**Background**

A builder of production machines needs a brushless servo motor with a resolver for an indexing axis. The axis makes short moves all day, sometimes runs at high speed, and holds its load at rest in between. The servo amplifier and the cable sets already exist. The builder needs 400 motors a year, at a middle price for their class.

**Goals**

- 2.6 N m continuously at stall, 9 N m peak and 8,000 rpm, in still air up to 40 °C.
- Rotor inertia of at most 3 kg cm².
- Shaft load of 370 N radial at the middle of the hub's seat, and 70 N axial.
- 20,000 hours at an average of 3,000 rpm without new grease.
- Even running at low speed; balance to ISO 21940 G2.5.
- IP54 with the shaft level or down.
- Resolver and cable connections within reach while the rotor stays in.

**Constraints**

- Mounting face: spigot 80 j6 by 3 mm, four M5 threads on a 100 mm circle, run-out to the shaft within 0.08 mm (DIN 42955 N).
- Shaft: a 19 j6 end 40 mm long (a grinding relief is allowed), starting 1 mm ahead of the face. A slightly thinner extension ends 76 mm ahead, with a driving flat 7.5 mm from the axis over its outer 31.5 mm. M8 centre thread.
- Amplifier: 400 V mains, 560 V link, inputs for a two-pole resolver and for PTC sensors.
- M23 cable plugs, power and signal, leaving rearward.
- Room: 110 mm wide, 55 mm below the axis, 90 mm above it with plugs, and 250 mm behind the face without plugs.
- Mass up to 6.5 kg.
- Exposed metal earthed; mains-fed circuits kept apart from signals.
- The maker is a small motor works that cuts metal and sheet, winds, balances and paints. Foundries, moulders, forges, press shops, extruders and catalogue suppliers are within reach.

# The design

**What the axis asks for**

Three cases size the motor: 2.6 N m held at standstill, which is a heating case; 9 N m peaks; and 8,000 rpm with a 370 N side load 21 mm ahead of the mounting face. A smaller motor with a 3:1 gear would have to turn at 24,000 rpm, and would add backlash. The drive is direct.

**Slim and long, not wide and short**

Torque grows with bore² × length, inertia with bore⁴ × length. The full 110 mm of width would take a stator of about 97 mm with a 55 mm bore and a 40 mm stack. That rotor comes to about 3.4 kg cm², over the limit. I take an 80 mm stator, a 45 mm bore and a 60 mm stack. Sleeve 0.8, magnets 0.6, balance rings 0.4, shaft 0.4 and small parts 0.1 give 2.3 kg cm².

Six poles need 8,000 / 60 × 3 = 400 Hz. Four would need a yoke half as thick again, taken from the widest part of the slots. Eight would need 533 Hz and lose more in the iron. At 400 Hz I use 0.35 mm M270-35A sheet. The 171 sheets a motor make 68,400 a year, enough for a progressive die.

**A winding for the 560 V link**

Eighteen slots hold nine coils of 43 turns of 0.8 mm wire, three in series a phase. With about 0.85 mWb a pole, 4.44 × 50 × 129 × 0.00085 × √3 × 0.96 for skew gives 40 V per 1,000 rpm. That is 320 V at full speed, against the link's 560 / √2 = 396 V. The torque constant is 0.66 N m/A, so stall takes 3.9 A. Peak takes about 15 A with some saturation.

A phase has 129 turns of about 0.245 m in 0.50 mm² wire, or 1.53 Ω hot. The loss at stall is 3 × 3.94² × 1.53 = 71 W. The body's four sides, 4 × 0.093 × 0.163 = 0.061 m², shed about 47 W at 12 W/m²K and 65 K over the air. Ribs and flange must take the rest.

A servo at standstill can heat one phase more than the others, so each phase carries its own 130 °C thermistor. The slot insulation is PET film, which needs that limit more than the class H wire does.

**Magnets that stay on and do not cog**

Eighteen NdFeB magnets, 3 mm thick, sit on a steel sleeve in three rows. Each row is turned a third of a slot pitch against the next, which cancels most of the cogging and leaves the stator straight. Spring pins set pitch and skew. At 8,000 rpm an 8.2 g magnet pulls outward with 0.0082 × 0.020 × 838² = 115 N. A 0.5 mm glass band carries this at about 12 MPa, where cured tape bears several hundred, and leaves a running gap of 0.5 mm.

The sleeve is shrunk on without a key. At the least interference, 0.014 mm, the pressure is 42 MPa and the grip 0.12 × 42 × π × 22² / 2 × 60 = 230 N m.

**Balancing a shaft with a flat**

The drive flat leaves 29 g mm of unbalance. G2.5 allows about 3 µm × 1,400 g = 4 g mm, so drilling alone is a poor remedy. Two hidden flats cancel it: 62 g mm opposite the drive flat, on the collar, and 33 g mm in line with it, near the rear bearing. Forces and couple both come out near zero. Two brass rings with twelve started holes each take the final correction.

The shaft is C45, turned and then ground between centres. Its most loaded section is the 19.5 mm grinding relief at the rear of the front bearing's seat. Bending is 370 × 54 × 129.5 / 134.5 / 728 = 26 MPa and torsion 6.2 MPa, together 29 MPa before the notch effect. The snap ring's groove sees about as much, 370 × 47 / 673 = 26 MPa in bending, with a deeper notch. Even a notch factor of 5 makes only 5 × 29 = 145 MPa, against about 240 MPa for C45 in rotating bending.

**One bearing locates, one floats**

The side load puts 370 × 188.5 / 134.5 = 520 N on the front bearing and 150 N on the rear. A 6204 in front is held both ways, by collar and snap ring on the shaft and by shoulder and keeper in the shield. A 6202 floats at the rear against a 100 N wave spring. That is more than the 70 N axial load, so the shaft does not shift through the bearing play. An O-ring in the rear seat keeps the outer ring from creeping.

With thrust, the front bearing's equivalent load is about 0.63 kN: (12.8 / 0.63)³ = 8,400 million turns, or 47,000 hours at 3,000 rpm. Grease sets the limit, at an estimated 31,000 hours.

**An extruded housing between two shields**

Iron castings would bring the frame's 2.3 kg of aluminium to about 6 kg and break the mass limit. Milling the housing from solid would cut away the whole bore and every rib gap. An extruded 6063-T6 profile brings the ribs with it, and about 50 m a year covers the volume. It is sawn to 121 mm and bored in one chucking. Shields, cover and flange are turned and milled from 6061-T6, because 400 a year with bearing seats do not repay a casting pattern.

The stack, 80.1 mm across, is shrunk into an 80 mm seat. At 105 °C the aluminium gives back 80 × 11.4 × 10⁻⁶ × 85 = 0.08 mm of the 0.10 mm. The remaining grip is estimated at 70 N m. A dog-point screw in the stack's notch guides it in and locks it.

Four M5 × 140 screws in the housing's open corners tie the shields together. Tightened to 2.5 N m they pull 2.5 kN each. At 105 °C the aluminium stretches them by 126 × 11.4 × 10⁻⁶ × 85 = 0.12 mm more, which brings the pull to about 6 kN, against about 11.8 kN of proof load in class 10.9.

**A flange that comes off**

A flange in one piece with the front shield would cover the tie screws, which sit on a 72 mm square behind it. I make the flange a separate plate on a 72 mm H6/g6 register, with three M5 screws. The price is one more joint in the run-out.

The shaft leaves through a gap of 0.25 mm a side and about 13 mm long. A lip seal would rub at 8.4 m/s, adding heat and wear.

**Power and signal apart**

Straight sockets with plugs on would stand well over 90 mm above the axis, so two M23 elbows point rearward. Under each, the rear shield has its own well, with a 2.5 mm earthed wall between them. Leads enter through 12 mm passages, wide enough for their inner plugs and then shut by split grommets. The earth lead runs unbroken to a toothed lug on the bare floor of the power well.

**Assembly and service**

1. Sink the wound, varnished stator into the hot housing.
2. Fit the balanced rotor, with its front shield, from the front.
3. Pass the plugs through the rear shield, close it and tighten the tie screws.
4. Fit the resolver, turn it to electrical zero and clamp it.
5. Plug in and close the connector plate, then fit cover and flange.
6. Centre the flange on the shaft by dial gauge, then tighten its three screws.

Four screws open the cover to the resolver; four more lift the connector plate with its plugs.

**Check against the brief**

- Stall torque: to be tested; it rests on the cooling estimate. Peak torque: to be tested; the rotor joint holds 230 N m.
- Speed: met by voltage at no load, 320 of 396 V; the torque available there is to be tested.
- Inertia: met, 2.3 of 3 kg cm².
- Shaft load: met, 29 MPa nominal and 145 with the notch, of about 240.
- Life: to be tested. Without pause at full torque and speed the grease estimate falls to 8,000 hours.
- Even running: to be tested. Balance: to be tested on every rotor.
- IP54: to be tested. The gap does not suit a shaft pointing up.
- Access: met.
- Mounting face, shaft and connections: met in their sizes, but not yet in run-out. The spigot is turned to j6, +12 and −7 µm, a band of 19 µm like the register's. Fitted by its register alone, the flange would miss the run-out at the worst limits: register play of 0.048 and two errors of 0.02 make 0.088 mm before bearing play. Centring it on the shaft takes out the register play, for some more fitting time, and leaves the two errors, 0.04 mm. The wave spring takes up the play inside the bearings, but not that of the front outer ring in its H7 seat, up to 0.025 + 0.011 = 0.036 mm. The flange can be shifted against these by at least the register's least play of 0.010, so at most 0.066 mm is left before the bearings' own run-out. A normal-class outer ring may add 0.020, which makes 0.086 against the 0.08 allowed. Before release the register needs more play, so that the gauge can take out the rest, and the face needs a limit on its squareness. Every motor is clocked at the final test.
- Room: met, at 96 of 110 mm wide, 49 of 55 below, 83.3 of 90 above with 31 mm plugs on, and 225 of 250 behind. Plugs up to 31 mm across fit side by side under the height limit.
- Mass: met on estimates of 5.3 to 5.8 kg, of 6.5 allowed; to be weighed.
- Earthing and separation: met by layout for the frame; the shaft is earthed only through its bearings and the driven machine, whose bond the buyer has yet to confirm. Insulation is to be tested.
- Price: not costed.

The stator's hot grip depends on boring the seat to each lot's measured stacks. There is no holding brake, so a hanging load needs its own.

design.py (build123d, millimetres) builds the pieces and their assembly, and ends with product, the parts list, where each made piece names the folder of its shop programs. Its other words: bodies: what moves as one, the first standing still; joins: how the copies of a body hold; joints: a tree, each at 0 in the pose drawn; flexible: thin and springy; cables: drawn only; order: each copy with the way it comes from, and how far; show: about six seconds of the product at work; stands: false if it is held, hung or bolted down; mounted: what a wall, door or bench holds; part_of: the larger machine; in_place: wound, tied or threaded where it sits; carries: the load of its use; yearly: how many are made in a year; spec: the ratings, loads, sizes and flows of such a product; drives: what moves each axis; tools: tool points with their payload; tolerances: datums, sizes and fits that matter, by piece. Part 1 of 3:

FILE: design.py
"""Brushless six-pole servo motor with resolver, 2.6 N m at stall, 8000 rpm.

Pieces are built with z along the motor's axis toward the rear and y up.
A station is a distance behind the mounting face of the flange.
"""
from math import copysign, cos, degrees, radians, sin, tan

from build123d import *


# ---------------------------------------------------------------- fits and standard sizes
LEAD_IN = 0.5
REGISTER_PLAY = 0.04  # comes off each spigot
PRESS, SHRINK = 0.035, 0.1  # rotor parts on the shaft, stator in the housing
# ISO 286 limits, under and over the size as drawn
SPIGOT_LIMITS = [-0.007, 0.012]  # 80 j6
END_LIMITS = [-0.004, 0.009]  # 19 j6
FRONT_JOURNAL_LIMITS, REAR_JOURNAL_LIMITS = [-0.003, 0.006], [-0.004, 0.004]  # 20 k5, 15 k5
CORE_SEAT_LIMITS = [0, 0.013]  # 22 s6
STATOR_SEAT_LIMITS, BALANCE_BORE_LIMITS = [-0.021, 0.009], [-0.015, 0.006]  # 80 K7, 22 K7: aluminium and brass still grip when hot
RUN_OUT = 0.02  # of the flange's spigot to its register, and of that to the bearing seat
LENGTH_LIMIT = 0.05  # each way, on the five lengths that set the resolver's rotor in its stator
GLUE_LINE = 0.03
PITCH = {3: 0.5, 4: 0.7, 5: 0.8, 8: 1.25}
TAP_DRILL = {3: 2.5, 4: 3.3, 5: 4.2, 8: 6.8}
CLEARANCE = {3: 3.4, 4: 4.5, 5: 5.5}
CAP_HEAD = {3: (5.5, 2.5), 4: (7, 3), 5: (8.5, 4)}  # ISO 4762: head, key
DRILL_ANGLE = 140
CORD, GLAND_DEPTH, GLAND_WIDTH = 1.5, 1.2, 2  # O-rings, squeezed 20 %
DOWEL_D, DOWEL_SEAT_D, DOWEL_LENGTH, DOWEL_OUT = 3, 2.98, 10, 3
DOWEL_SOCKET_D, DOWEL_SOCKET_DEPTH = 3.4, 3.5  # the spigots centre, the dowels only clock

# ---------------------------------------------------------------- flange plate (IEC 60072 FT100 face, with M5 holes)
FLANGE_W, FLANGE_CORNER, FLANGE_T = 90, 8, 10
SPIGOT_D, SPIGOT_H = 80, 3
RECESS_D, RECESS_DEPTH, RECESS_R = 74.5, 7.5, 1.2
MOUNT_CIRCLE, MOUNT_THREAD = 100, 5
FLANGE_SCREW_CIRCLE, FLANGE_SCREW, FLANGE_SCREW_LENGTH = 60, 5, 16
COUNTERBORE_D, COUNTERBORE_DEPTH = 10, 9
SHAFT_HOLE_D = 20.5  # a long narrow gap seals the shaft: IP54, lying or shaft down
REGISTER_D, REGISTER_END, FLANGE_PLAY = 72, 21, 0.01
FLANGE_DOWEL = (FLANGE_SCREW_CIRCLE / 2, 0)

# ---------------------------------------------------------------- front shield
FRONT_W, FRONT_CORNER, FRONT_T = 96, 10.5, 5
HOUSING_AT = 42
NECK_D, FLARE_D, NECK_GAP = 80, 93, 0.2
TIE_PITCH, TIE_SCREW, TIE_LENGTH = 72, 5, 140
SHIELD_SPIGOT, GLAND_AT = 7, 2.5
SHIELD_ROOM_D, SHIELD_ROOM_FLOOR = 71, 2
FRONT_BEARING = (20, 47, 14, 28.6)  # 6204-2Z/C3: bore, outside, width, inner ring
FRONT_BEARING_AT = 26
FRONT_SHOULDER_D = 41
KEEPER_D, KEEPER_T, KEEPER_CIRCLE, KEEPER_SCREW, KEEPER_SCREW_LENGTH = 69, 2.66, 58, 4, 10
KEEPER_DRAW = 0.15  # the outer ring stands this far proud of the shield, more than its width may fall short

# ---------------------------------------------------------------- housing
HOUSING_L, HOUSING_W, HOUSING_TOP = 121, 93, 48
AXIS_HEIGHT = 49  # over the ribs
BEAD_X, BEAD_W = 24.5, 2
FIN_X, FIN_T = 30.5, 2.5
FIN_LIP_X, FIN_LIP_Y = 36, 44
LEDGE_Y = 32
GROOVE_FLOOR, SIDE_GROOVE_W = 37, 4.5
FRONT_SEAT_D, REAR_SEAT_D, EXTRUDED_BORE = 81, 79, 77
HOUSING_DOWEL = (20, -41.5)
# A dog-point screw under the rating plate guides the stack's notch into the hot housing, and locks it for good.
# The bore is eased up to the dog, so that the stack turns freely until its notch has found it
STATOR_SCREW, STATOR_SCREW_LENGTH, STATOR_SCREW_AT, DOG_D, DOG_L = 4, 8, 76, 2.5, 2.25  # ISO 4028
STATOR_SEAT_AT = STATOR_SCREW_AT - 1

# ---------------------------------------------------------------- rear shield and cover
REAR_AT = HOUSING_AT + HOUSING_L
REAR_L, REAR_CORNER = 42, 9.5
PAD_W, PAD_TOP, PAD_BLEND = 72, 50.5, 6.5
PAD_BOSS_D = 6  # four bare bosses carry and earth the connector plate, and set the gasket's squeeze
REAR_BEARING = (15, 35, 11, 21.4)  # 6202-2Z/C3
REAR_BEARING_Z = -1
WAVE_D, WAVE_BORE, WAVE_T, WAVE_FREE, WAVE_GAP = 34.4, 28, 0.46, 4.1, 2  # preloads both bearings with 100 N
WAVE_DRAWN = WAVE_GAP + 0.4
CREEP_DEPTH = 1.25
WEB_T, WEB_HOLE_D = 3, 26
RESOLVER_D, RESOLVER_BORE, RESOLVER_L, RESOLVER_ROTOR_D = 37, 12, 16, 21  # size 15 hollow-shaft resolver
RESOLVER_PROUD, RESOLVER_ROOM_D = 2, 70
CLAMP_CIRCLE, CLAMP_D, CLAMP_T, CLAMP_BOSS_D, CLAMP_DRAW = 44, 11, 2, 6, 0.25
CLAMP_SCREW, CLAMP_SCREW_LENGTH = 3, 10
WELL_W, WELL_R, WELL_LEDGE, WELL_FLOOR = 28.5, 9.5, 37, 25  # a shut well under each connector takes its plugs and spare lead
PASSAGE_D, PASSAGE_X, PASSAGE_END = 12, 12, 24  # lets a plug through
GROMMET_RIM_D, GROMMET_RIM_T = 13.4, 1
PHASE_GROMMET_BORE, SIGNAL_GROMMET_BORE = 3, 2  # each is about 0.8 under its bundle of leads
EARTH_X, EARTH_SCREW, EARTH_SCREW_LENGTH = 24.5, 4, 8  # on the bare floor of the power well
LUG_T, LUG_REACH, LUG_H, LUG_BARREL_D, LUG_TURN = 0.8, 6.6, 9, 3.6, 50
SPRING_WASHER = (9, 4.3, 0.5)  # DIN 137 for M4: outside, bore, thickness
COVER_T, COVER_SPIGOT, COVER_ROOM_D, COVER_WALL = 8, 5.5, 62, 3
COVER_PLAY, COVER_SCREW, COVER_SCREW_LENGTH, COVER_SINK_D, COVER_SINK = 0.1, 4, 10, 8, 4.4
GUARD_D, GUARD_BORE, GUARD_GAP = 25, 22, 0.5  # a collar on the cover shuts the turning nut off from the resolver's leads
PRY_W, PRY_DEPTH, PRY_H, PRY_R = 14, 5, 2, 4.5  # a notch on each side takes a blade, to lift the cover off its O-ring
COVER_AT = REAR_AT + REAR_L
WEB_Z = REAR_BEARING_Z + REAR_BEARING[2] + WAVE_GAP
RESOLVER_Z = WEB_Z + WEB_T
ROOM_Z = RESOLVER_Z + RESOLVER_L - RESOLVER_PROUD

# ---------------------------------------------------------------- connector plate, connectors, rating plate
PLATE_L, PLATE_T, PLATE_R, PLATE_Z = 38, 3.04, 2, 22
PLATE_SCREW_PITCH, PLATE_SCREW, PLATE_SCREW_LENGTH = (63.5, 27), 3, 8
GASKET_T, GASKET_SQUEEZE, GASKET_OUT = 2, 0.7, 0.8  # foam, squeezed 35 %
ELBOW_PITCH, ELBOW_D, ELBOW_RISE = 31, 20.5, 13
ELBOW_FOOT_D, ELBOW_FOOT_H = 24.5, 2
FOOT_GLAND_D = 23.6
ELBOW_COLLAR_D, ELBOW_COLLAR_AT, COUPLING_D = 23.5, 21, 23  # M23 x 1 coupling thread
POWER_REACH, SIGNAL_REACH = 40, 35
STEM_D, STEM_L, STEM_AF, ELBOW_BORE = 20, 7.5, 17.5, 15  # M20 x 1.5, with two flats below the thread's root
STEM_PLAY, STEM_FLAT_PLAY = 0.2, 0.1  # a side
LOCK_NUT_AF, LOCK_NUT_T = 24, 3.5
INSERT_D, INSERT_AT, INSERT_L, CONTACT_TAIL, CONTACT_L, CRIMP_WALL = 18, 16, 8, 4, 20, 0.4
SHROUD_D, SHROUD_L = 14.4, 7  # the power insert has a chamber round each crimp: 3.9 of air and creepage to the earthed shell
# Inner plugs: ways in a row, rows, pitch, length, and place in the connector's stem
PHASE_PLUG = (3, 1, 3, 12, (-1, 0))
RESOLVER_PLUG = (3, 2, 2, 10, (0, -2.5))
SENSOR_PLUG = (2, 1, 2.5, 10, (0, 3.8))
PLUG_WALL, PLUG_KEY, SOCKET_WALL, SOCKET_OUT = 0.3, 0.5, 0.8, 2.5
EARTH_WAY = (4.8, 0)  # where the earth lead leaves the stem
LEAD_D, LINK_D, SENSOR_D, SIGNAL_D = 1.8, 1.2, 1.4, 0.9  # over the insulation
PLATE_Y = PAD_TOP + GASKET_T - GASKET_SQUEEZE
ELBOW_AT = REAR_AT + PLATE_Z
BARREL_Y = PLATE_Y + PLATE_T + ELBOW_RISE
STEM_Y = PLATE_Y + PLATE_T - STEM_L
SOCKET_Y = STEM_Y - SOCKET_OUT
LABEL_W, LABEL_L, LABEL_T, LABEL_R, LABEL_AT = 47.5, 102, 0.2, 1.5, 109

# ---------------------------------------------------------------- stator
STATOR_D, STATOR_BORE, STACK_AT = 80, 45, 72
SHEET_T, SHEETS = 0.35, 171
SLOTS, TOOTH_W, YOKE = 18, 4, 5.5
SLOT_MOUTH, SLOT_SHOULDER = 2, 23.4
NOTCH_W, NOTCH_FLOOR = 2.7, 38.5  # on top: lines the sheets up on the stacking jig, and takes the stator screw's dog
LINER_T, LINER_OUT = 0.25, 2.5
WEDGE_T, WEDGE_CENTRE, WEDGE_TO = 0.35, 25.3, 28  # centre of its round back, and end of its legs
COIL_SPAN, COIL_TURNS, WIRE_D = 3, 43, 0.8
HEAD_SLANT, HEAD_NECK, HEAD_H = 9, 11.5, 8.5  # from the stack: end of the legs' slant, underside of the end turns; and their height
HEAD_W, HEAD_EDGE, HEAD_OUTER_R, HEAD_INNER_R = 4.6, 1.5, 34.4, 26.4
HEAD_PAST, LEG_L = 6, 6.5  # degrees by which an end turn passes its slots; length of it that a leg takes
LACING_W, LACING_T = 1.6, 0.3
INSULATOR_W, INSULATOR_GAP, INSULATOR_FROM = 17, 0.6, 4.5  # width, gap between its ends, distance from the stack
SEPARATOR_L, SEPARATOR_AHEAD, SEPARATOR_PROUD = 27.5, 4.5, 1
THERMISTOR, SENSOR_SLEEVE_T, SENSOR_SLEEVE_L = (4, 3, 2), 0.5, 10
STACK_L = SHEETS * SHEET_T
STACK_END = STACK_AT + STACK_L
STACK_MID = STACK_AT + STACK_L / 2
HEAD_L = HEAD_NECK + HEAD_H
HEAD_END = STACK_END + HEAD_L
SLOT_ANGLE = 360 / SLOTS
SLOT_LEAN = radians(SLOT_ANGLE / 2)
SLOT_CENTRE = (STATOR_D / 2 - YOKE + TOOTH_W / 2) / (1 + sin(SLOT_LEAN))  # of the slot's round bottom
SLOT_R = SLOT_CENTRE * sin(SLOT_LEAN) - TOOTH_W / 2
LINER_FROM = SLOT_SHOULDER + GLUE_LINE

# ---------------------------------------------------------------- shaft
SHAFT_TIP, NOSE_D, NOSE_L = -76, 14.5, 3
EXTENSION_D = 18.9  # eased, so that a hub slides up to its seat
END_D, END_AT, END_L = 19, -1, 40  # IEC 60072 shaft end 19 j6 x 40
FLAT_AT, FLAT_H, FLAT_TURN = -44.5, 7.5, 160
CENTRE_THREAD, CENTRE_MOUTH, CENTRE_BORE = 8, 12.2, 8.4  # DIN 332-D M8
CENTRE_BORE_DEPTH, CENTRE_THREAD_DEPTH, CENTRE_DRILL_DEPTH = 6, 19, 25  # DIN 332-D M8
COLLAR_D, CORE_SEAT_D, REAR_NECK_D = 26, 22, 20
K5 = 0.005  # bearing seats over their nominal size
RELIEF_W, RELIEF_DEPTH = 2, 0.25
RING_GROOVE_D, RING_GROOVE_W, SNAP_RING_T = 19, 1.3, 1.2  # DIN 471 for 20
# Two counter-flats cancel the drive flat's unbalance of 29 g mm, as a force and as a couple
FRONT_COUNTER_FLAT = (-9.5, 44, 17)  # on the collar, opposite the drive flat: distance from the axis, station, length
REAR_COUNTER_FLAT = (6.4, 145, 14)  # on the rear neck, in line with it
TAIL_THREAD, TAIL_PITCH, TAIL_L, TAIL_RELIEF_D = 10, 1, 15.5, 8.4
TAIL_NUT_AF, TAIL_NUT_HEX, TAIL_NUT_H = 16, 8.4, 11.4  # nylon-insert nut
TAIL_CENTRE_D = 4
SPACER_D = 19.5
RESOLVER_SET_BACK = 0.3  # the bearings' minus widths, their play and the warm housing bring the resolver's rotor forward by this much

# ---------------------------------------------------------------- rotor
POLES, MAGNET_ROWS, CORE_D, CORE_L = 6, 3, 37, 60
MAGNET_T, MAGNET_W, MAGNET_L = 3, 17.6, 19.9
PIN_D, PIN_L, PIN_OUT, PIN_PLAY = 1.5, 4, 1.5, 0.1  # a spring pin in each gap sets the magnets' pitch and skew
BAND_T, BAND_LAP, BALANCE_T = 0.5, 3, 8
# The banded, magnetised rotor is balanced in two planes to ISO 21940 G2.5 (2 g mm a plane), by deepening these holes: 9 g mm each at most
TRIM_HOLES, TRIM_CIRCLE, TRIM_D, TRIM_DEPTH = 12, 34, 4, 2
ROTOR_D = CORE_D + 2 * MAGNET_T
FRONT_BEARING_END = FRONT_BEARING_AT + FRONT_BEARING[2]
RING_GROOVE_AT = FRONT_BEARING_AT - RING_GROOVE_W
CORE_SEAT_AT = STACK_AT - BALANCE_T
CORE_SEAT_END = STACK_AT + CORE_L + BALANCE_T + LEAD_IN
REAR_BEARING_AT = REAR_AT + REAR_BEARING_Z
REAR_BEARING_END = REAR_BEARING_AT + REAR_BEARING[2]
RESOLVER_AT = REAR_AT + RESOLVER_Z
RESOLVER_ROTOR_AT = RESOLVER_AT + RESOLVER_SET_BACK
TAIL_AT = RESOLVER_AT + RESOLVER_L - RELIEF_W
SHAFT_END = TAIL_AT + TAIL_L


# ---------------------------------------------------------------- drawing aids
def C(size):
    """Marks a corner as chamfered."""
    return ("chamfer", size)


def R(size):
    """Marks a corner as rounded."""
    return ("radius", size)


def polar(radius, angle):
    return (radius * cos(radians(angle)), radius * sin(radians(angle)))


def circle_of(d, count, start):
    return [polar(d / 2, start + k * 360 / count) for k in range(count)]


def corners_of(across, along):
    return [(sx * across / 2, sy * along / 2) for sx, sy in ((1, 1), (-1, 1), (-1, -1), (1, -1))]


def mirrored(half):
    """An outline from its right half, which runs from bottom to top."""
    return half + [(-x, *rest) for x, *rest in reversed(half)]


def cut_square(width, corner):
    """Right half of a square with its corners cut at 45 degrees."""
    a, b = width / 2, width / 2 - corner
    return [(b, -a), (a, -b), (a, b), (b, a)]


def outline(corners, plane=Plane.XY):
    """A sketch through corners (x, y), each with its chamfer or radius if it has one."""
    with BuildSketch(plane) as sketch:
        with BuildLine():
            Polyline(*[c[:2] for c in corners], close=True)
        make_face()
        for kind, size in sorted({c[2] for c in corners if len(c) > 2}):
            marked = [Vector(c[:2]) for c in corners if c[2:] == ((kind, size),)]
            vertices = [v for v in sketch.vertices() if any((Vector(v) - m).length < 1e-4 for m in marked)]
            (chamfer if kind == "chamfer" else fillet)(vertices, size)
    return sketch.sketch


def section(corners):
    """Half section of a turned piece through corners (diameter, z)."""
    return outline([(d / 2, *rest) for d, *rest in corners], Plane.XZ)


def ring_section(outside, bore, length, edge):
    return section([(bore, 0, C(edge)), (outside, 0, C(edge)), (outside, length, C(edge)), (bore, length, C(edge))])


def groove(d, bottom, z, width):
    """Section of a groove in a shaft or bore of diameter d, from z rearward."""
    mouth = d + 1 if bottom < d else d - 1
    return section([(bottom, z), (mouth, z), (mouth, z + width), (bottom, z + width)])


def point_of(d):
    return d / 2 / tan(radians(DRILL_ANGLE / 2))


def tap_depths(size, engaged):
    """Depth of thread and of drill for a screw that goes in so far."""
    thread = engaged + 2 * PITCH[size]
    return thread, thread + 3 * PITCH[size]


def tapped_hole(size, engaged):
    """A blind tapped hole, from z = 0 down."""
    thread, drilled = tap_depths(size, engaged)
    core = TAP_DRILL[size]
    with BuildPart() as hole:
        revolve(section([(0, 0), (size + 0.4, 0), (size, -0.2), (size, -thread), (core, -thread), (core, -drilled), (0, -drilled - point_of(core))]), Axis.Z)
    return hole.part


def dowel_hole():
    """A reamed blind hole, from z = 0 down."""
    depth, pilot = DOWEL_LENGTH - DOWEL_OUT, DOWEL_D - 0.2
    with BuildPart() as hole:
        revolve(section([(0, 0), (DOWEL_D + 0.4, 0), (DOWEL_SEAT_D, -0.2), (DOWEL_SEAT_D, -depth), (pilot, -depth), (pilot, -depth - 0.5), (0, -depth - 0.5 - point_of(pilot))]), Axis.Z)
    return hole.part


def facing_front(points, z):
    return [Location((x, y, z), (180, 0, 0)) for x, y in points]


def facing_rear(points, z):
    return [Location((x, y, z)) for x, y in points]


def facing_up(points, y):
    return [Location((x, y, z), (-90, 0, 0)) for x, z in points]


MOUNT_HOLES = circle_of(MOUNT_CIRCLE, 4, 45)
FLANGE_SCREWS = circle_of(FLANGE_SCREW_CIRCLE, 3, 90)
KEEPER_SCREWS = circle_of(KEEPER_CIRCLE, 3, 30)
CLAMP_SCREWS = circle_of(CLAMP_CIRCLE, 3, 30)
TIE_SCREWS = corners_of(TIE_PITCH, TIE_PITCH)
PLATE_HOLES = corners_of(*PLATE_SCREW_PITCH)
PAD_SCREWS = [(x, PLATE_Z + z) for x, z in PLATE_HOLES]
ELBOW_X = (ELBOW_PITCH / 2, -ELBOW_PITCH / 2)  # power, signal
PASSAGES = [(PASSAGE_X, WELL_FLOOR), (-PASSAGE_X, WELL_FLOOR)]
FLANGE_SCREW_AT = RECESS_DEPTH + COUNTERBORE_DEPTH
ENGAGED = {  # how far each screw goes into its thread
    "flange": FLANGE_SCREW_AT + FLANGE_SCREW_LENGTH - REGISTER_END,
    "keeper": KEEPER_SCREW_LENGTH - KEEPER_T - KEEPER_DRAW,
    "tie": TIE_LENGTH - FRONT_T - HOUSING_L,
    "earth": EARTH_SCREW_LENGTH - LUG_T - SPRING_WASHER[2],
    "clamp": CLAMP_SCREW_LENGTH - CLAMP_T - RESOLVER_PROUD,
    "plate": PLATE_SCREW_LENGTH - PLATE_T,
    "cover": COVER_SCREW_LENGTH - (COVER_T - COVER_SINK),
}

# ================================================================ frame
# Flange plate: origin in the mounting face.
FLANGE_TURNED_D = 118
FLANGE_OUTLINE = mirrored(cut_square(FLANGE_W, FLANGE_CORNER))
FLANGE_FRONT = [(SPIGOT_D, -SPIGOT_H, C(0.3)), (SPIGOT_D, 0, R(0.4)), (FLANGE_TURNED_D, 0)]
FLANGE_REAR = [(REGISTER_D - FLANGE_PLAY, REGISTER_END, C(0.8)), (REGISTER_D - FLANGE_PLAY, FLANGE_T, R(0.4)), (FLANGE_TURNED_D, FLANGE_T)]
FLANGE_INSIDE = [(RECESS_D, -SPIGOT_H, C(0.2)), (RECESS_D, RECESS_DEPTH, R(RECESS_R)), (SHAFT_HOLE_D, RECESS_DEPTH, C(0.2)), (SHAFT_HOLE_D, REGISTER_END, C(LEAD_IN))]


def make_flange_plate():
    with BuildPart() as plate:
        revolve(section(FLANGE_FRONT + FLANGE_REAR[::-1] + FLANGE_INSIDE[::-1]), Axis.Z)
        extrude(outline(FLANGE_OUTLINE), REGISTER_END, both=True, mode=Mode.INTERSECT)
        with Locations(*facing_front(MOUNT_HOLES, 0)):
            CounterSinkHole(MOUNT_THREAD / 2, MOUNT_THREAD / 2 + 0.2, counter_sink_angle=90)
        with Locations(*facing_front(FLANGE_SCREWS, RECESS_DEPTH)):
            CounterBoreHole(CLEARANCE[FLANGE_SCREW] / 2, COUNTERBORE_D / 2, COUNTERBORE_DEPTH, REGISTER_END)
        with Locations(*facing_rear([FLANGE_DOWEL], REGISTER_END)):
            Hole(DOWEL_SOCKET_D / 2, DOWEL_SOCKET_DEPTH)
    return plate.part


# Front shield: origin in the face that bears on the housing.
FRONT_TURNED_D = 124
FRONT_OUTLINE = mirrored(cut_square(FRONT_W, FRONT_CORNER))
NECK_Z = FLANGE_T + NECK_GAP - HOUSING_AT
REGISTER_Z = REGISTER_END - HOUSING_AT
KEEPER_FACE_Z = FRONT_BEARING_END - KEEPER_DRAW - HOUSING_AT
FRONT_SEAT_Z = FRONT_BEARING_AT - HOUSING_AT
FRONT_NECK = [(NECK_D, NECK_Z, C(0.3)), (NECK_D, -FRONT_T - (FLARE_D - NECK_D) / 2), (FLARE_D, -FRONT_T), (FRONT_TURNED_D, -FRONT_T)]
FRONT_SPIGOT = [(FRONT_SEAT_D - REGISTER_PLAY, SHIELD_SPIGOT, C(LEAD_IN)), (FRONT_SEAT_D - REGISTER_PLAY, 0, R(0.4)), (FRONT_TURNED_D, 0)]
FRONT_REGISTER = [(REGISTER_D, NECK_Z, C(LEAD_IN)), (REGISTER_D, REGISTER_Z, R(0.4)), (FRONT_SHOULDER_D, REGISTER_Z, C(0.3))]
FRONT_BEARING_BORE = [(SHIELD_ROOM_D, SHIELD_SPIGOT, C(LEAD_IN)), (SHIELD_ROOM_D, KEEPER_FACE_Z, R(0.4)), (FRONT_BEARING[1], KEEPER_FACE_Z, C(LEAD_IN)),
                      (FRONT_BEARING[1], FRONT_SEAT_Z, R(0.4)), (FRONT_SHOULDER_D, FRONT_SEAT_Z, C(0.3))]
FRONT_GLAND = (FRONT_SEAT_D, FRONT_SEAT_D - 2 * GLAND_DEPTH, GLAND_AT, GLAND_WIDTH)


def make_front_shield():
    with BuildPart() as shield:
        revolve(section(FRONT_NECK + FRONT_SPIGOT[::-1] + FRONT_BEARING_BORE + FRONT_REGISTER[::-1]), Axis.Z)
        revolve(groove(*FRONT_GLAND), Axis.Z, mode=Mode.SUBTRACT)
        extrude(outline(FRONT_OUTLINE), HOUSING_AT, both=True, mode=Mode.INTERSECT)
        with Locations(*facing_rear(TIE_SCREWS, 0)):
            Hole(CLEARANCE[TIE_SCREW] / 2, FRONT_T + 1)
        with Locations(*facing_rear([HOUSING_DOWEL], 0)):
            Hole(DOWEL_SOCKET_D / 2, DOWEL_SOCKET_DEPTH)
        with Locations(*facing_rear(KEEPER_SCREWS, KEEPER_FACE_Z)):
            add(tapped_hole(KEEPER_SCREW, ENGAGED["keeper"]), mode=Mode.SUBTRACT)
        with Locations(*facing_front(FLANGE_SCREWS, REGISTER_Z)):
            add(tapped_hole(FLANGE_SCREW, ENGAGED["flange"]), mode=Mode.SUBTRACT)
        with Locations(*facing_front([FLANGE_DOWEL], REGISTER_Z)):
            add(dowel_hole(), mode=Mode.SUBTRACT)
    return shield.part


# Housing: origin in its front face. The tie screws run in its open corners.
HOUSING_QUARTER = [
    (HOUSING_W / 2, LEDGE_Y - FIN_T - SIDE_GROOVE_W, R(0.8)), (GROOVE_FLOOR, LEDGE_Y - FIN_T - SIDE_GROOVE_W, R(1.5)),
    (GROOVE_FLOOR, LEDGE_Y - FIN_T, R(1.5)), (HOUSING_W / 2, LEDGE_Y - FIN_T, R(0.8)), (HOUSING_W / 2, LEDGE_Y, R(0.8)),
    (FIN_X + FIN_T, LEDGE_Y, R(1.5)), (FIN_X + FIN_T, FIN_LIP_Y - 3.5, R(1.5)), (FIN_LIP_X, FIN_LIP_Y - 2, R(0.8)), (FIN_LIP_X, FIN_LIP_Y, R(0.8)),
    (FIN_X + BEAD_W, AXIS_HEIGHT, R(0.8)), (FIN_X, AXIS_HEIGHT, R(0.8)), (FIN_X, GROOVE_FLOOR, R(1.5)),
    (BEAD_X + BEAD_W, GROOVE_FLOOR, R(1.5)), (BEAD_X + BEAD_W, AXIS_HEIGHT, R(0.8)), (BEAD_X, AXIS_HEIGHT, R(0.5)), (BEAD_X, HOUSING_TOP, R(0.4))]
HOUSING_OUTLINE = mirrored([(x, -y, edge) for x, y, edge in reversed(HOUSING_QUARTER)] + HOUSING_QUARTER)
HOUSING_BORE = [(FRONT_SEAT_D + 1.2, 0), (FRONT_SEAT_D, 1.5), (FRONT_SEAT_D, STATOR_SEAT_AT - HOUSING_AT - 2), (STATOR_D, STATOR_SEAT_AT - HOUSING_AT),
                (STATOR_D, STACK_END - HOUSING_AT), (REAR_SEAT_D, STACK_END - HOUSING_AT)]
HOUSING_REAR_MOUTH = [(REAR_SEAT_D + 1.2, HOUSING_L), (REAR_SEAT_D, HOUSING_L - 1.5)]


def make_housing():
    with BuildPart() as housing:
        extrude(outline(HOUSING_OUTLINE), HOUSING_L, dir=(0, 0, 1))
        revolve(section([(0, 0)] + HOUSING_BORE + HOUSING_REAR_MOUTH[::-1] + [(0, HOUSING_L)]), Axis.Z, mode=Mode.SUBTRACT)
        with Locations(*facing_front([HOUSING_DOWEL], 0), *facing_rear([HOUSING_DOWEL], HOUSING_L)):
            add(dowel_hole(), mode=Mode.SUBTRACT)
        with Locations(*facing_up([(0, STATOR_SCREW_AT - HOUSING_AT)], HOUSING_TOP)):
            CounterSinkHole(STATOR_SCREW / 2, STATOR_SCREW / 2 + 0.2, HOUSING_TOP - NOTCH_FLOOR, 90)
    return housing.part


# Rear shield: origin in the face that bears on the housing.
REAR_TURNED_D = 126
PAD_FOOT = HOUSING_W - REAR_CORNER - PAD_W / 2
REAR_OUTLINE = mirrored(cut_square(HOUSING_W, REAR_CORNER)[:3] + [(PAD_W / 2, PAD_FOOT, R(PAD_BLEND)), (PAD_W / 2, PAD_TOP)])
REAR_SPIGOT = [(REAR_SEAT_D - REGISTER_PLAY, -SHIELD_SPIGOT, C(LEAD_IN)), (REAR_SEAT_D - REGISTER_PLAY, 0, R(0.4)), (REAR_TURNED_D, 0)]
REAR_BEARING_BORE = [(SHIELD_ROOM_D, -SHIELD_SPIGOT, C(LEAD_IN)), (SHIELD_ROOM_D, -SHIELD_ROOM_FLOOR, R(0.4)), (REAR_BEARING[1], -SHIELD_ROOM_FLOOR, C(0.8)),
                     (REAR_BEARING[1], WEB_Z, R(0.4)), (WEB_HOLE_D, WEB_Z, C(0.3))]
RESOLVER_ROOM = [(RESOLVER_ROOM_D + 1, REAR_L), (RESOLVER_ROOM_D, REAR_L - 1.2), (RESOLVER_ROOM_D, ROOM_Z, R(0.4)), (RESOLVER_D, ROOM_Z, C(0.3)),
                 (RESOLVER_D, RESOLVER_Z, R(0.4)), (WEB_HOLE_D, RESOLVER_Z, C(0.3))]
REAR_GLAND = (REAR_SEAT_D, REAR_SEAT_D - 2 * GLAND_DEPTH, -GLAND_AT - GLAND_WIDTH, GLAND_WIDTH)
# an O-ring in the seat keeps the floating outer ring from creeping round
CREEP_GLAND = (REAR_BEARING[1], REAR_BEARING[1] + 2 * CREEP_DEPTH, REAR_BEARING_Z + (REAR_BEARING[2] - GLAND_WIDTH) / 2, GLAND_WIDTH)
WELL_FRONT = PLATE_Z - WELL_W / 2
SUMP_Z = WELL_FRONT + WELL_R  # middle of the wells' deep part, which stops short of the resolver's room
PASSAGE_DEPTHS = (SHIELD_ROOM_FLOOR + PASSAGE_END, SHIELD_ROOM_FLOOR + ROOM_Z + 1)  # only the signal passage goes on to the resolver
EARTH_AT = (EARTH_X, SUMP_Z)


def make_rear_shield():
    with BuildPart() as shield:
        revolve(section(REAR_SPIGOT + [(REAR_TURNED_D, REAR_L)] + RESOLVER_ROOM + REAR_BEARING_BORE[::-1]), Axis.Z)
        for gland in (REAR_GLAND, CREEP_GLAND):
            revolve(groove(*gland), Axis.Z, mode=Mode.SUBTRACT)
        extrude(outline(REAR_OUTLINE), REAR_L, both=True, mode=Mode.INTERSECT)
        # power well and signal well, with a wall between them
        with BuildSketch(Plane.XZ.offset(-PAD_TOP)):
            with Locations(*[(x, PLATE_Z) for x in ELBOW_X]):
                RectangleRounded(WELL_W, WELL_W, WELL_R)
        extrude(amount=PAD_TOP - WELL_LEDGE, mode=Mode.SUBTRACT)
        with BuildSketch(Plane.XZ.offset(-WELL_LEDGE)):
            with Locations(*[(x, SUMP_Z) for x in ELBOW_X]):
                SlotOverall(WELL_W, 2 * WELL_R)
        extrude(amount=WELL_LEDGE - WELL_FLOOR, mode=Mode.SUBTRACT)
        with Locations(*facing_up(PAD_SCREWS, PAD_TOP)):
            Cylinder(PAD_BOSS_D / 2, PLATE_Y - PAD_TOP, align=(Align.CENTER, Align.CENTER, Align.MIN))
        for place, depth in zip(facing_front(PASSAGES, -SHIELD_ROOM_FLOOR), PASSAGE_DEPTHS):
            with Locations(place):
                Cylinder(PASSAGE_D / 2, depth, align=(Align.CENTER, Align.CENTER, Align.MAX), mode=Mode.SUBTRACT)
        with Locations(*facing_front([HOUSING_DOWEL], 0)):
            Hole(DOWEL_SOCKET_D / 2, DOWEL_SOCKET_DEPTH)
        with Locations(*facing_front(TIE_SCREWS, 0)):
            add(tapped_hole(TIE_SCREW, ENGAGED["tie"]), mode=Mode.SUBTRACT)
        with Locations(*facing_up([EARTH_AT], WELL_FLOOR)):
            add(tapped_hole(EARTH_SCREW, ENGAGED["earth"]), mode=Mode.SUBTRACT)
        with Locations(*facing_rear(CLAMP_SCREWS, ROOM_Z)):
            add(tapped_hole(CLAMP_SCREW, ENGAGED["clamp"]), mode=Mode.SUBTRACT)
        with Locations(*facing_rear(TIE_SCREWS, REAR_L)):
            add(tapped_hole(COVER_SCREW, ENGAGED["cover"]), mode=Mode.SUBTRACT)
        with Locations(*facing_up(PAD_SCREWS, PLATE_Y)):
            add(tapped_hole(PLATE_SCREW, ENGAGED["plate"]), mode=Mode.SUBTRACT)
    return shield.part


# Rear cover: origin in the face that bears on the rear shield
COVER_TURNED_D = 120
COVER_OUTLINE = mirrored(cut_square(HOUSING_W, REAR_CORNER))
COVER_FLOOR = COVER_T - COVER_WALL
GUARD_Z = RESOLVER_Z + RESOLVER_L + GUARD_GAP - REAR_L
COVER_OUTSIDE = [(GUARD_D, GUARD_Z, C(0.3)), (GUARD_D, -COVER_SPIGOT), (RESOLVER_ROOM_D - COVER_PLAY, -COVER_SPIGOT, C(0.3)),
                 (RESOLVER_ROOM_D - COVER_PLAY, 0, R(0.4)), (COVER_TURNED_D, 0)]
COVER_INSIDE = [(GUARD_BORE, GUARD_Z, C(0.3)), (GUARD_BORE, COVER_FLOOR, R(0.4)), (0, COVER_FLOOR)]
COVER_GLAND = (RESOLVER_ROOM_D, RESOLVER_ROOM_D - 2 * GLAND_DEPTH, -4, GLAND_WIDTH)


def make_rear_cover():
    with BuildPart() as cover:
        revolve(section(COVER_OUTSIDE + [(COVER_TURNED_D, COVER_T), (0, COVER_T)] + COVER_INSIDE[::-1]), Axis.Z)
        revolve(groove(*COVER_GLAND), Axis.Z, mode=Mode.SUBTRACT)
        extrude(outline(COVER_OUTLINE), COVER_T - GUARD_Z, both=True, mode=Mode.INTERSECT)
        with BuildSketch(Plane.XY.offset(COVER_FLOOR)):
            Circle(COVER_ROOM_D / 2)
            Circle(GUARD_D / 2, mode=Mode.SUBTRACT)
        extrude(amount=-COVER_FLOOR - COVER_SPIGOT, mode=Mode.SUBTRACT)
        with BuildSketch():
            with GridLocations(HOUSING_W, 0, 2, 1):
                RectangleRounded(2 * PRY_DEPTH, PRY_W, PRY_R)
        extrude(amount=PRY_H, mode=Mode.SUBTRACT)
        with Locations(*facing_rear(TIE_SCREWS, COVER_T)):
            CounterBoreHole(CLEARANCE[COVER_SCREW] / 2, COVER_SINK_D / 2, COVER_SINK)
    return cover.part


STEM_HOLE_D, STEM_HOLE_AF = STEM_D + 2 * STEM_PLAY, STEM_AF + 2 * STEM_FLAT_PLAY
GASKET_W, GASKET_L, GASKET_R = PAD_W + 2 * GASKET_OUT, PLATE_L + 2 * GASKET_OUT, PLATE_R + GASKET_OUT
GASKET_HOLE_D = PAD_BOSS_D + 0.2


def make_connector_plate():
    with BuildPart() as plate:
        with BuildSketch():
            RectangleRounded(PAD_W, PLATE_L, PLATE_R)
            with Locations(*PLATE_HOLES):
                Circle(CLEARANCE[PLATE_SCREW] / 2, mode=Mode.SUBTRACT)
        extrude(amount=PLATE_T)
        # two flats in each hole clock its connector within 1.3 degrees
        with BuildSketch():
            with Locations(*[(x, 0) for x in ELBOW_X]):
                Circle(STEM_HOLE_D / 2)
            Rectangle(PAD_W, STEM_HOLE_AF, mode=Mode.INTERSECT)
        extrude(amount=PLATE_T, mode=Mode.SUBTRACT)
    return plate.part


def make_gasket():
    with BuildPart() as gasket:
        with BuildSketch():
            RectangleRounded(GASKET_W, GASKET_L, GASKET_R)
            with Locations(*[(x, 0) for x in ELBOW_X]):
                RectangleRounded(WELL_W, WELL_W, WELL_R, mode=Mode.SUBTRACT)
            with Locations(*PLATE_HOLES):
                Circle(GASKET_HOLE_D / 2, mode=Mode.SUBTRACT)
        extrude(amount=GASKET_T)
    return gasket.part


def make_rating_plate():
    with BuildPart() as plate:
        with BuildSketch():
            RectangleRounded(LABEL_W, LABEL_L, LABEL_R)
        extrude(amount=LABEL_T)
    return plate.part


def make_bearing_keeper():
    with BuildPart() as keeper:
        with BuildSketch():
            Circle(KEEPER_D / 2)
            Circle(FRONT_SHOULDER_D / 2, mode=Mode.SUBTRACT)
            with Locations(*KEEPER_SCREWS):
                Circle(CLEARANCE[KEEPER_SCREW] / 2, mode=Mode.SUBTRACT)
        extrude(amount=KEEPER_T)
    return keeper.part


# Resolver clamp: origin in the face that bears on the resolver. Its boss is short, so that the rim bites before the heel lands.
CLAMP_BOSS_H = RESOLVER_PROUD - CLAMP_DRAW
CLAMP_OUTSIDE = [(CLAMP_BOSS_D, -CLAMP_BOSS_H, C(0.2)), (CLAMP_BOSS_D, 0, R(0.2)), (CLAMP_D, 0, C(0.2)), (CLAMP_D, CLAMP_T)]


def make_resolver_clamp():
    with BuildPart() as clamp:
        revolve(section(CLAMP_OUTSIDE + [(CLEARANCE[CLAMP_SCREW], CLAMP_T), (CLEARANCE[CLAMP_SCREW], -CLAMP_BOSS_H)]), Axis.Z)
    return clamp.part


# ================================================================ stator
def pear_side(start, centre, radius):
    """Both ends of the upper flank of a slot-shaped outline that lies along +x."""
    top = (centre - radius * sin(SLOT_LEAN), radius * cos(SLOT_LEAN))
    return (start, top[1] - (top[0] - start) * tan(SLOT_LEAN)), top


def pear(start, centre, radius, plane=Plane.XY):
    """An outline between flanks that lean like a slot's: cut off at start, and round about centre."""
    (x0, y0), (x1, y1) = pear_side(start, centre, radius)
    with BuildSketch(plane) as sketch:
        with BuildLine():
            Polyline((x1, y1), (x0, y0), (x0, -y0), (x1, -y1))
            ThreePointArc((x1, -y1), (centre + copysign(radius, centre - start), 0), (x1, y1))
        make_face()
    return sketch.sketch


LAMINATION_D = STATOR_D + SHRINK


def make_lamination():
    with BuildPart() as lamination:
        with BuildSketch():
            Circle(LAMINATION_D / 2)
            Circle(STATOR_BORE / 2, mode=Mode.SUBTRACT)
            with PolarLocations(0, SLOTS):
                add(pear(SLOT_SHOULDER, SLOT_CENTRE, SLOT_R), mode=Mode.SUBTRACT)
            with PolarLocations(STATOR_BORE / 2, SLOTS):
                Rectangle(4, SLOT_MOUTH, mode=Mode.SUBTRACT)
            with Locations((0, NOTCH_FLOOR)):
                Rectangle(NOTCH_W, YOKE, align=(Align.CENTER, Align.MIN), mode=Mode.SUBTRACT)
        extrude(amount=SHEET_T)
    return lamination.part


LINER_L = STACK_L + 2 * LINER_OUT
LINER_R = SLOT_R - GLUE_LINE - LINER_T
WEDGE_R = LINER_R - GLUE_LINE - WEDGE_T - (SLOT_CENTRE - WEDGE_CENTRE) * sin(SLOT_LEAN)


def make_slot_liner():
    with BuildPart() as liner:
        with BuildSketch():
            add(pear(LINER_FROM, SLOT_CENTRE, LINER_R + LINER_T))
            add(pear(LINER_FROM - 1, SLOT_CENTRE, LINER_R), mode=Mode.SUBTRACT)
        extrude(amount=LINER_L / 2, both=True)
    return liner.part


def make_slot_wedge():
    """A U-shaped cap that bears on the tooth tips. Its legs lie inside the liner's, and leave 4.5 mm of creepage from wire to iron."""
    with BuildPart() as wedge:
        with BuildSketch():
            add(pear(WEDGE_TO, WEDGE_CENTRE, WEDGE_R + WEDGE_T))
            add(pear(WEDGE_TO + 1, WEDGE_CENTRE, WEDGE_R), mode=Mode.SUBTRACT)
        extrude(amount=LINER_L / 2, both=True)
    return wedge.part


def head_radius(angle):
    """A coil's end turn starts outside its neighbour and ends inside the next one."""
    return HEAD_OUTER_R + (HEAD_INNER_R - HEAD_OUTER_R) * angle / (COIL_SPAN * SLOT_ANGLE)


SPAN_ANGLE = COIL_SPAN * SLOT_ANGLE
END_TURN = ThreePointArc(*[polar(head_radius(a), a) for a in (-HEAD_PAST, SPAN_ANGLE / 2, SPAN_ANGLE + HEAD_PAST)]).edge()


def make_coil():
    """The bundle that the wire makes, from the slot on +x to the third one on; origin in the middle of the stack.

    Its 21.6 mm2 of copper have 47 mm2 in the slot, 38 in the end turn, and 34 or more across the slanting legs.
    """
    slant, neck, share = STACK_L / 2 + HEAD_SLANT, STACK_L / 2 + HEAD_NECK, LEG_L / END_TURN.length
    with BuildPart() as coil:
        with BuildSketch(Plane.XY.offset(neck)):
            SlotArc(END_TURN, HEAD_W)
        extrude(amount=HEAD_H)
        fillet(coil.edges().group_by(Axis.Z)[-1], HEAD_EDGE)
        for angle, start in ((0, 0), (SPAN_ANGLE, 1 - share)):
            slot = Plane.XY.rotated((0, 0, angle))
            with BuildSketch(slot):
                add(pear(WEDGE_TO + GLUE_LINE, SLOT_CENTRE, LINER_R - GLUE_LINE))
                add(pear(WEDGE_TO + 1, WEDGE_CENTRE, WEDGE_R - GLUE_LINE))
            extrude(amount=LINER_L / 2)
            with BuildSketch(Plane.XY.offset(slant)) as leg:
                SlotArc(END_TURN.trim(start, start + share), HEAD_W)
            extrude(amount=neck - slant)
            loft([pear(LINER_FROM, SLOT_CENTRE, LINER_R, slot.offset(LINER_L / 2)), leg.sketch], ruled=True)
        mirror(about=Plane.XY)
    return coil.part


SEPARATOR_R = END_TURN.radius - HEAD_W / 2 - GLUE_LINE - LINER_T
SEPARATOR_ANGLE = degrees(SEPARATOR_L / SEPARATOR_R)
SEPARATOR_H = HEAD_L + SEPARATOR_PROUD - HEAD_SLANT


def make_phase_separator():
    """A strip inside an end turn, where the phase before passes. It overhangs the crossing all round; origin in the centre of its curve."""
    with BuildPart() as separator:
        with BuildSketch(Plane.XZ):
            with Locations((SEPARATOR_R, 0)):
                Rectangle(LINER_T, SEPARATOR_H, align=(Align.MIN, Align.CENTER))
        revolve(axis=Axis.Z, revolution_arc=SEPARATOR_ANGLE)
    return separator.part


CROSSING_INNER_R, CROSSING_OUTER_R = head_radius(SPAN_ANGLE - SLOT_ANGLE / 2), head_radius(SLOT_ANGLE / 2)
SENSOR_SLEEVE_W, SENSOR_SLEEVE_H = [size + 2 * SENSOR_SLEEVE_T for size in THERMISTOR[1:]]


def lacing_loop(crown):
    """A loop of tape round both end turns that cross a tooth, over the corners of crown; it lies across +x, origin in the stack's end."""
    inner, outer = CROSSING_INNER_R - HEAD_W / 2 - 0.4, CROSSING_OUTER_R + HEAD_W / 2 + 0.45
    inside = outline([(inner, LINER_OUT), (inner + 3, LINER_OUT), (outer, HEAD_SLANT), (outer, HEAD_L), *crown, (inner + 1, HEAD_L), (inner, HEAD_L - 1)], Plane.XZ)
    with BuildPart() as loop:
        extrude(offset(inside.face(), LACING_T, mode=Mode.PRIVATE), LACING_W / 2, both=True)
        extrude(inside, LACING_W, both=True, mode=Mode.SUBTRACT)
    return loop.part


def make_lacing():
    return lacing_loop([((CROSSING_INNER_R + CROSSING_OUTER_R) / 2 + side, HEAD_L + SEPARATOR_PROUD) for side in (1, -0.5)])


def make_sensor_lacing():
    return lacing_loop([(CROSSING_OUTER_R + side * (SENSOR_SLEEVE_W / 2 + LACING_T), HEAD_L + SENSOR_SLEEVE_H) for side in (1, -1)])


def head_insulator(bore):
    """A strip rolled to lie in the housing's bore round a winding head."""
    with BuildPart() as strip:
        with BuildSketch():
            Circle(bore / 2 - GLUE_LINE)
            Circle(bore / 2 - GLUE_LINE - LINER_T, mode=Mode.SUBTRACT)
            with Locations((0, -bore / 2)):
                Rectangle(INSULATOR_GAP, 2, mode=Mode.SUBTRACT)
        extrude(amount=INSULATOR_W)
    return strip.part


def make_front_insulator():
    return head_insulator(FRONT_SEAT_D)


def make_rear_insulator():
    return head_insulator(REAR_SEAT_D)


def make_thermistor():
    with BuildPart() as thermistor:
        with BuildSketch(Plane.YZ):
            RectangleRounded(*THERMISTOR[1:], 0.6)
        extrude(amount=THERMISTOR[0] / 2, both=True)
    return thermistor.part


def make_sensor_sleeve():
    """Reinforced insulation between a thermistor and the winding; it is shrunk on the bead and on both leads."""
    with BuildPart() as sleeve:
        with BuildSketch(Plane.YZ):
            RectangleRounded(SENSOR_SLEEVE_W, SENSOR_SLEEVE_H, 0.6 + SENSOR_SLEEVE_T)
            RectangleRounded(*THERMISTOR[1:], 0.6, mode=Mode.SUBTRACT)
        extrude(amount=SENSOR_SLEEVE_L / 2, both=True)
    return sleeve.part


# ================================================================ rotor
# Shaft: origin in the mounting face; the drive flat faces +x.
FRONT_JOURNAL_D, REAR_JOURNAL_D, PRESS_SEAT_D = FRONT_BEARING[0] + K5, REAR_BEARING[0] + K5, CORE_SEAT_D + PRESS
RESOLVER_SEAT_D = RESOLVER_BORE - 0.02
SHAFT_FRONT = [
    (NOSE_D, SHAFT_TIP), (EXTENSION_D, SHAFT_TIP + NOSE_L), (EXTENSION_D, END_AT - END_L - 0.5), (END_D, END_AT - END_L),
    (END_D, END_AT - 0.2), (FRONT_JOURNAL_D, END_AT + 0.3), (FRONT_JOURNAL_D, FRONT_BEARING_END), (COLLAR_D, FRONT_BEARING_END, C(0.3))]
SHAFT_REAR = [
    (TAIL_THREAD, SHAFT_END, C(0.8)), (TAIL_THREAD, TAIL_AT), (RESOLVER_SEAT_D, TAIL_AT, C(0.3)), (RESOLVER_SEAT_D, RESOLVER_AT - 0.5, R(0.4)),
    (REAR_JOURNAL_D, RESOLVER_AT - 0.5, C(LEAD_IN)), (REAR_JOURNAL_D, REAR_BEARING_AT), (REAR_NECK_D, REAR_BEARING_AT, C(0.3)),
    (REAR_NECK_D, CORE_SEAT_END + 2), (PRESS_SEAT_D, CORE_SEAT_END), (PRESS_SEAT_D, CORE_SEAT_AT), (COLLAR_D, CORE_SEAT_AT, C(0.3))]
FRONT_GROOVES = [  # diameter, bottom, station, width
    (END_D, END_D - 2 * RELIEF_DEPTH, END_AT - RELIEF_W, RELIEF_W),
    (FRONT_BEARING[0], RING_GROOVE_D, RING_GROOVE_AT, RING_GROOVE_W),
    (FRONT_BEARING[0], FRONT_BEARING[0] - 2 * RELIEF_DEPTH, FRONT_BEARING_END - RELIEF_W, RELIEF_W)]

REAR_GROOVES = [
    (TAIL_THREAD, TAIL_RELIEF_D, TAIL_AT, RELIEF_W),
    (REAR_BEARING[0], REAR_BEARING[0] - 2 * RELIEF_DEPTH, REAR_BEARING_AT, RELIEF_W),
    (CORE_SEAT_D, CORE_SEAT_D - 2 * RELIEF_DEPTH, CORE_SEAT_AT, RELIEF_W)]
CENTRE_HOLE = [
    (CENTRE_MOUTH, 0), (CENTRE_BORE, (CENTRE_MOUTH - CENTRE_BORE) / 2 / tan(radians(30))), (CENTRE_BORE, CENTRE_BORE_DEPTH),
    (CENTRE_THREAD, CENTRE_BORE_DEPTH), (CENTRE_THREAD, CENTRE_THREAD_DEPTH), (TAP_DRILL[CENTRE_THREAD], CENTRE_THREAD_DEPTH),
    (TAP_DRILL[CENTRE_THREAD], CENTRE_DRILL_DEPTH), (0, CENTRE_DRILL_DEPTH + point_of(TAP_DRILL[CENTRE_THREAD]))]
TAIL_CENTRE_DEPTH = TAIL_CENTRE_D / 2 / tan(radians(30))


def make_shaft():
    centre_hole = [(d, SHAFT_TIP + depth) for d, depth in reversed(CENTRE_HOLE)]
    with BuildPart() as shaft:
        revolve(section(centre_hole + SHAFT_FRONT + SHAFT_REAR[::-1] + [(TAIL_CENTRE_D, SHAFT_END), (0, SHAFT_END - TAIL_CENTRE_DEPTH)]), Axis.Z)
        for sizes in FRONT_GROOVES + REAR_GROOVES:
            revolve(groove(*sizes), Axis.Z, mode=Mode.SUBTRACT)
        with Locations((FLAT_H, 0, FLAT_AT)):
            Box(END_D, END_D, END_L, align=(Align.MIN, Align.CENTER, Align.MAX), mode=Mode.SUBTRACT)
        for height, station, length in (FRONT_COUNTER_FLAT, REAR_COUNTER_FLAT):
            with Locations((height, 0, station)):
                Box(COLLAR_D, COLLAR_D, length, align=(Align.MIN if height > 0 else Align.MAX, Align.CENTER, Align.MIN), mode=Mode.SUBTRACT)
    return shaft.part


# Rotor sleeve: shrunk on, H7 / s6, it grips with 230 N m at the least. Each row of magnets is turned a third of a slot pitch, against cogging.
SLEEVE_D = CORE_D - 2 * GLUE_LINE
POLE_ANGLE = 360 / POLES
MAGNET_SEATS = [((row + 0.5) * CORE_L / MAGNET_ROWS, pole * POLE_ANGLE + (row - 1) * SLOT_ANGLE / MAGNET_ROWS) for row in range(MAGNET_ROWS) for pole in range(POLES)]
PIN_SEATS = [Pos(Z=z) * Rot(Z=angle + POLE_ANGLE / 2) * Pos(X=SLEEVE_D / 2) * Rot(Y=90) for z, angle in MAGNET_SEATS]
PIN_IN = PIN_L - PIN_OUT


def make_rotor_sleeve():
    with BuildPart() as sleeve:
        revolve(ring_section(SLEEVE_D, CORE_SEAT_D, CORE_L, LEAD_IN), Axis.Z)
        with Locations(*PIN_SEATS):
            Hole(PIN_D / 2, PIN_IN)
    return sleeve.part


TRIM_POINTS = circle_of(TRIM_CIRCLE, TRIM_HOLES, 0)


def make_balance_ring():
    """Origin in the face that bears on the sleeve."""
    with BuildPart() as ring:
        revolve(ring_section(ROTOR_D, CORE_SEAT_D, BALANCE_T, LEAD_IN), Axis.Z)
        with Locations(*facing_rear(TRIM_POINTS, BALANCE_T)):
            Hole(TRIM_D / 2, TRIM_DEPTH)
    return ring.part


SPACER_BORE, SPACER_L = REAR_BEARING[0] + 0.1, RESOLVER_ROTOR_AT - REAR_BEARING_END


def make_resolver_spacer():
    with BuildPart() as spacer:
        revolve(ring_section(SPACER_D, SPACER_BORE, SPACER_L, 0.3), Axis.Z)
    return spacer.part


# ================================================================ bought parts
def make_magnet():
    with BuildPart() as magnet:
        with BuildSketch():
            Circle(ROTOR_D / 2)
            Circle(CORE_D / 2, mode=Mode.SUBTRACT)
            Rectangle(ROTOR_D, MAGNET_W, align=(Align.MIN, Align.CENTER), mode=Mode.INTERSECT)
            # a land on each lower edge meets the pin
            for side in (1, -1):
                Rectangle(ROTOR_D, PIN_D + 2 * PIN_PLAY, rotation=side * POLE_ANGLE / 2, mode=Mode.SUBTRACT)
        extrude(amount=MAGNET_L / 2, both=True)
    return magnet.part


def make_rotor_band():
    with BuildPart() as band:
        with BuildSketch():
            Circle(ROTOR_D / 2 + BAND_T)
            Circle(ROTOR_D / 2 + GLUE_LINE, mode=Mode.SUBTRACT)
        extrude(amount=CORE_L / 2 + BAND_LAP, both=True)
    return band.part


def make_magnet_pin():
    """Origin where it leaves the sleeve."""
    with BuildPart() as pin:
        with Locations((0, 0, -PIN_IN)):
            add(revolve(ring_section(PIN_D + PRESS, PIN_D - 0.6, PIN_L, 0.1), Axis.Z, mode=Mode.PRIVATE))
        Box(PIN_D, 0.2, 2 * PIN_L, align=(Align.MIN, Align.CENTER, Align.CENTER), mode=Mode.SUBTRACT)
    return pin.part


def make_inner_ring(bore, outside, width, inner):
    with BuildPart() as ring:
        revolve(section([(bore, 0, C(0.6)), (inner, 0), (inner, width), (bore, width, C(0.6))]), Axis.Z)
    return ring.part


def make_outer_ring(bore, outside, width, inner):
    with BuildPart() as ring:
        revolve(section([(inner + 0.6, 0), (outside, 0, C(0.6)), (outside, width, C(0.6)), (inner + 0.6, width)]), Axis.Z)
    return ring.part


def make_snap_ring(bore):
    with BuildPart() as ring:
        with BuildSketch():
            with Locations((0, -0.6)):
                Circle(bore / 2 + 2)
            with Locations((2.6, bore / 2 + 1.7), (-2.6, bore / 2 + 1.7)):
                Circle(2)
                Circle(1, mode=Mode.SUBTRACT)
            Circle(bore / 2, mode=Mode.SUBTRACT)
            Rectangle(1.6, bore, align=(Align.CENTER, Align.MIN), mode=Mode.SUBTRACT)
        extrude(amount=SNAP_RING_T)
    return ring.part


def make_wave_washer():
    """Three waves; origin in the middle of the gap."""
    swing = (WAVE_DRAWN - WAVE_T) / 2
    with BuildPart() as washer:
        for wave in range(3):
            cuts = []
            for step in range(13):
                z = swing * cos(radians(30 * step))
                across = corners_of((WAVE_D - WAVE_BORE) / 2, WAVE_T)
                cuts.append(outline([((WAVE_D + WAVE_BORE) / 4 + x, z + y) for x, y in across], Plane.XZ.rotated((0, 0, 120 * wave + 10 * step))))
            loft(cuts)
    return washer.part


def make_o_ring(d, bottom, z, width):
    with BuildPart() as ring:
        Torus((bottom + (CORD if bottom < d else -CORD)) / 2, CORD / 2)
    return ring.part


def make_foot_o_ring():
    with BuildPart() as ring:
        Torus((STEM_D + CORD) / 2, CORD / 2)
    return ring.part


def make_resolver_stator():
    with BuildPart() as stator:
        revolve(ring_section(RESOLVER_D - REGISTER_PLAY, RESOLVER_ROTOR_D + 0.6, RESOLVER_L, 0.4), Axis.Z)
        # ring-shaped hollow over the winding, where the leads leave
        revolve(section([(23.5, RESOLVER_L), (31.5, RESOLVER_L), (31.5, RESOLVER_L - 1), (23.5, RESOLVER_L - 1)]), Axis.Z, mode=Mode.SUBTRACT)
    return stator.part


def make_resolver_rotor():
    with BuildPart() as rotor:
        revolve(ring_section(RESOLVER_ROTOR_D, RESOLVER_BORE, RESOLVER_L, 0.3), Axis.Z)
        # waist between the rotary transformer and the resolver's own stack
        revolve(groove(RESOLVER_ROTOR_D, RESOLVER_ROTOR_D - 3, 7, 2), Axis.Z, mode=Mode.SUBTRACT)
    return rotor.part
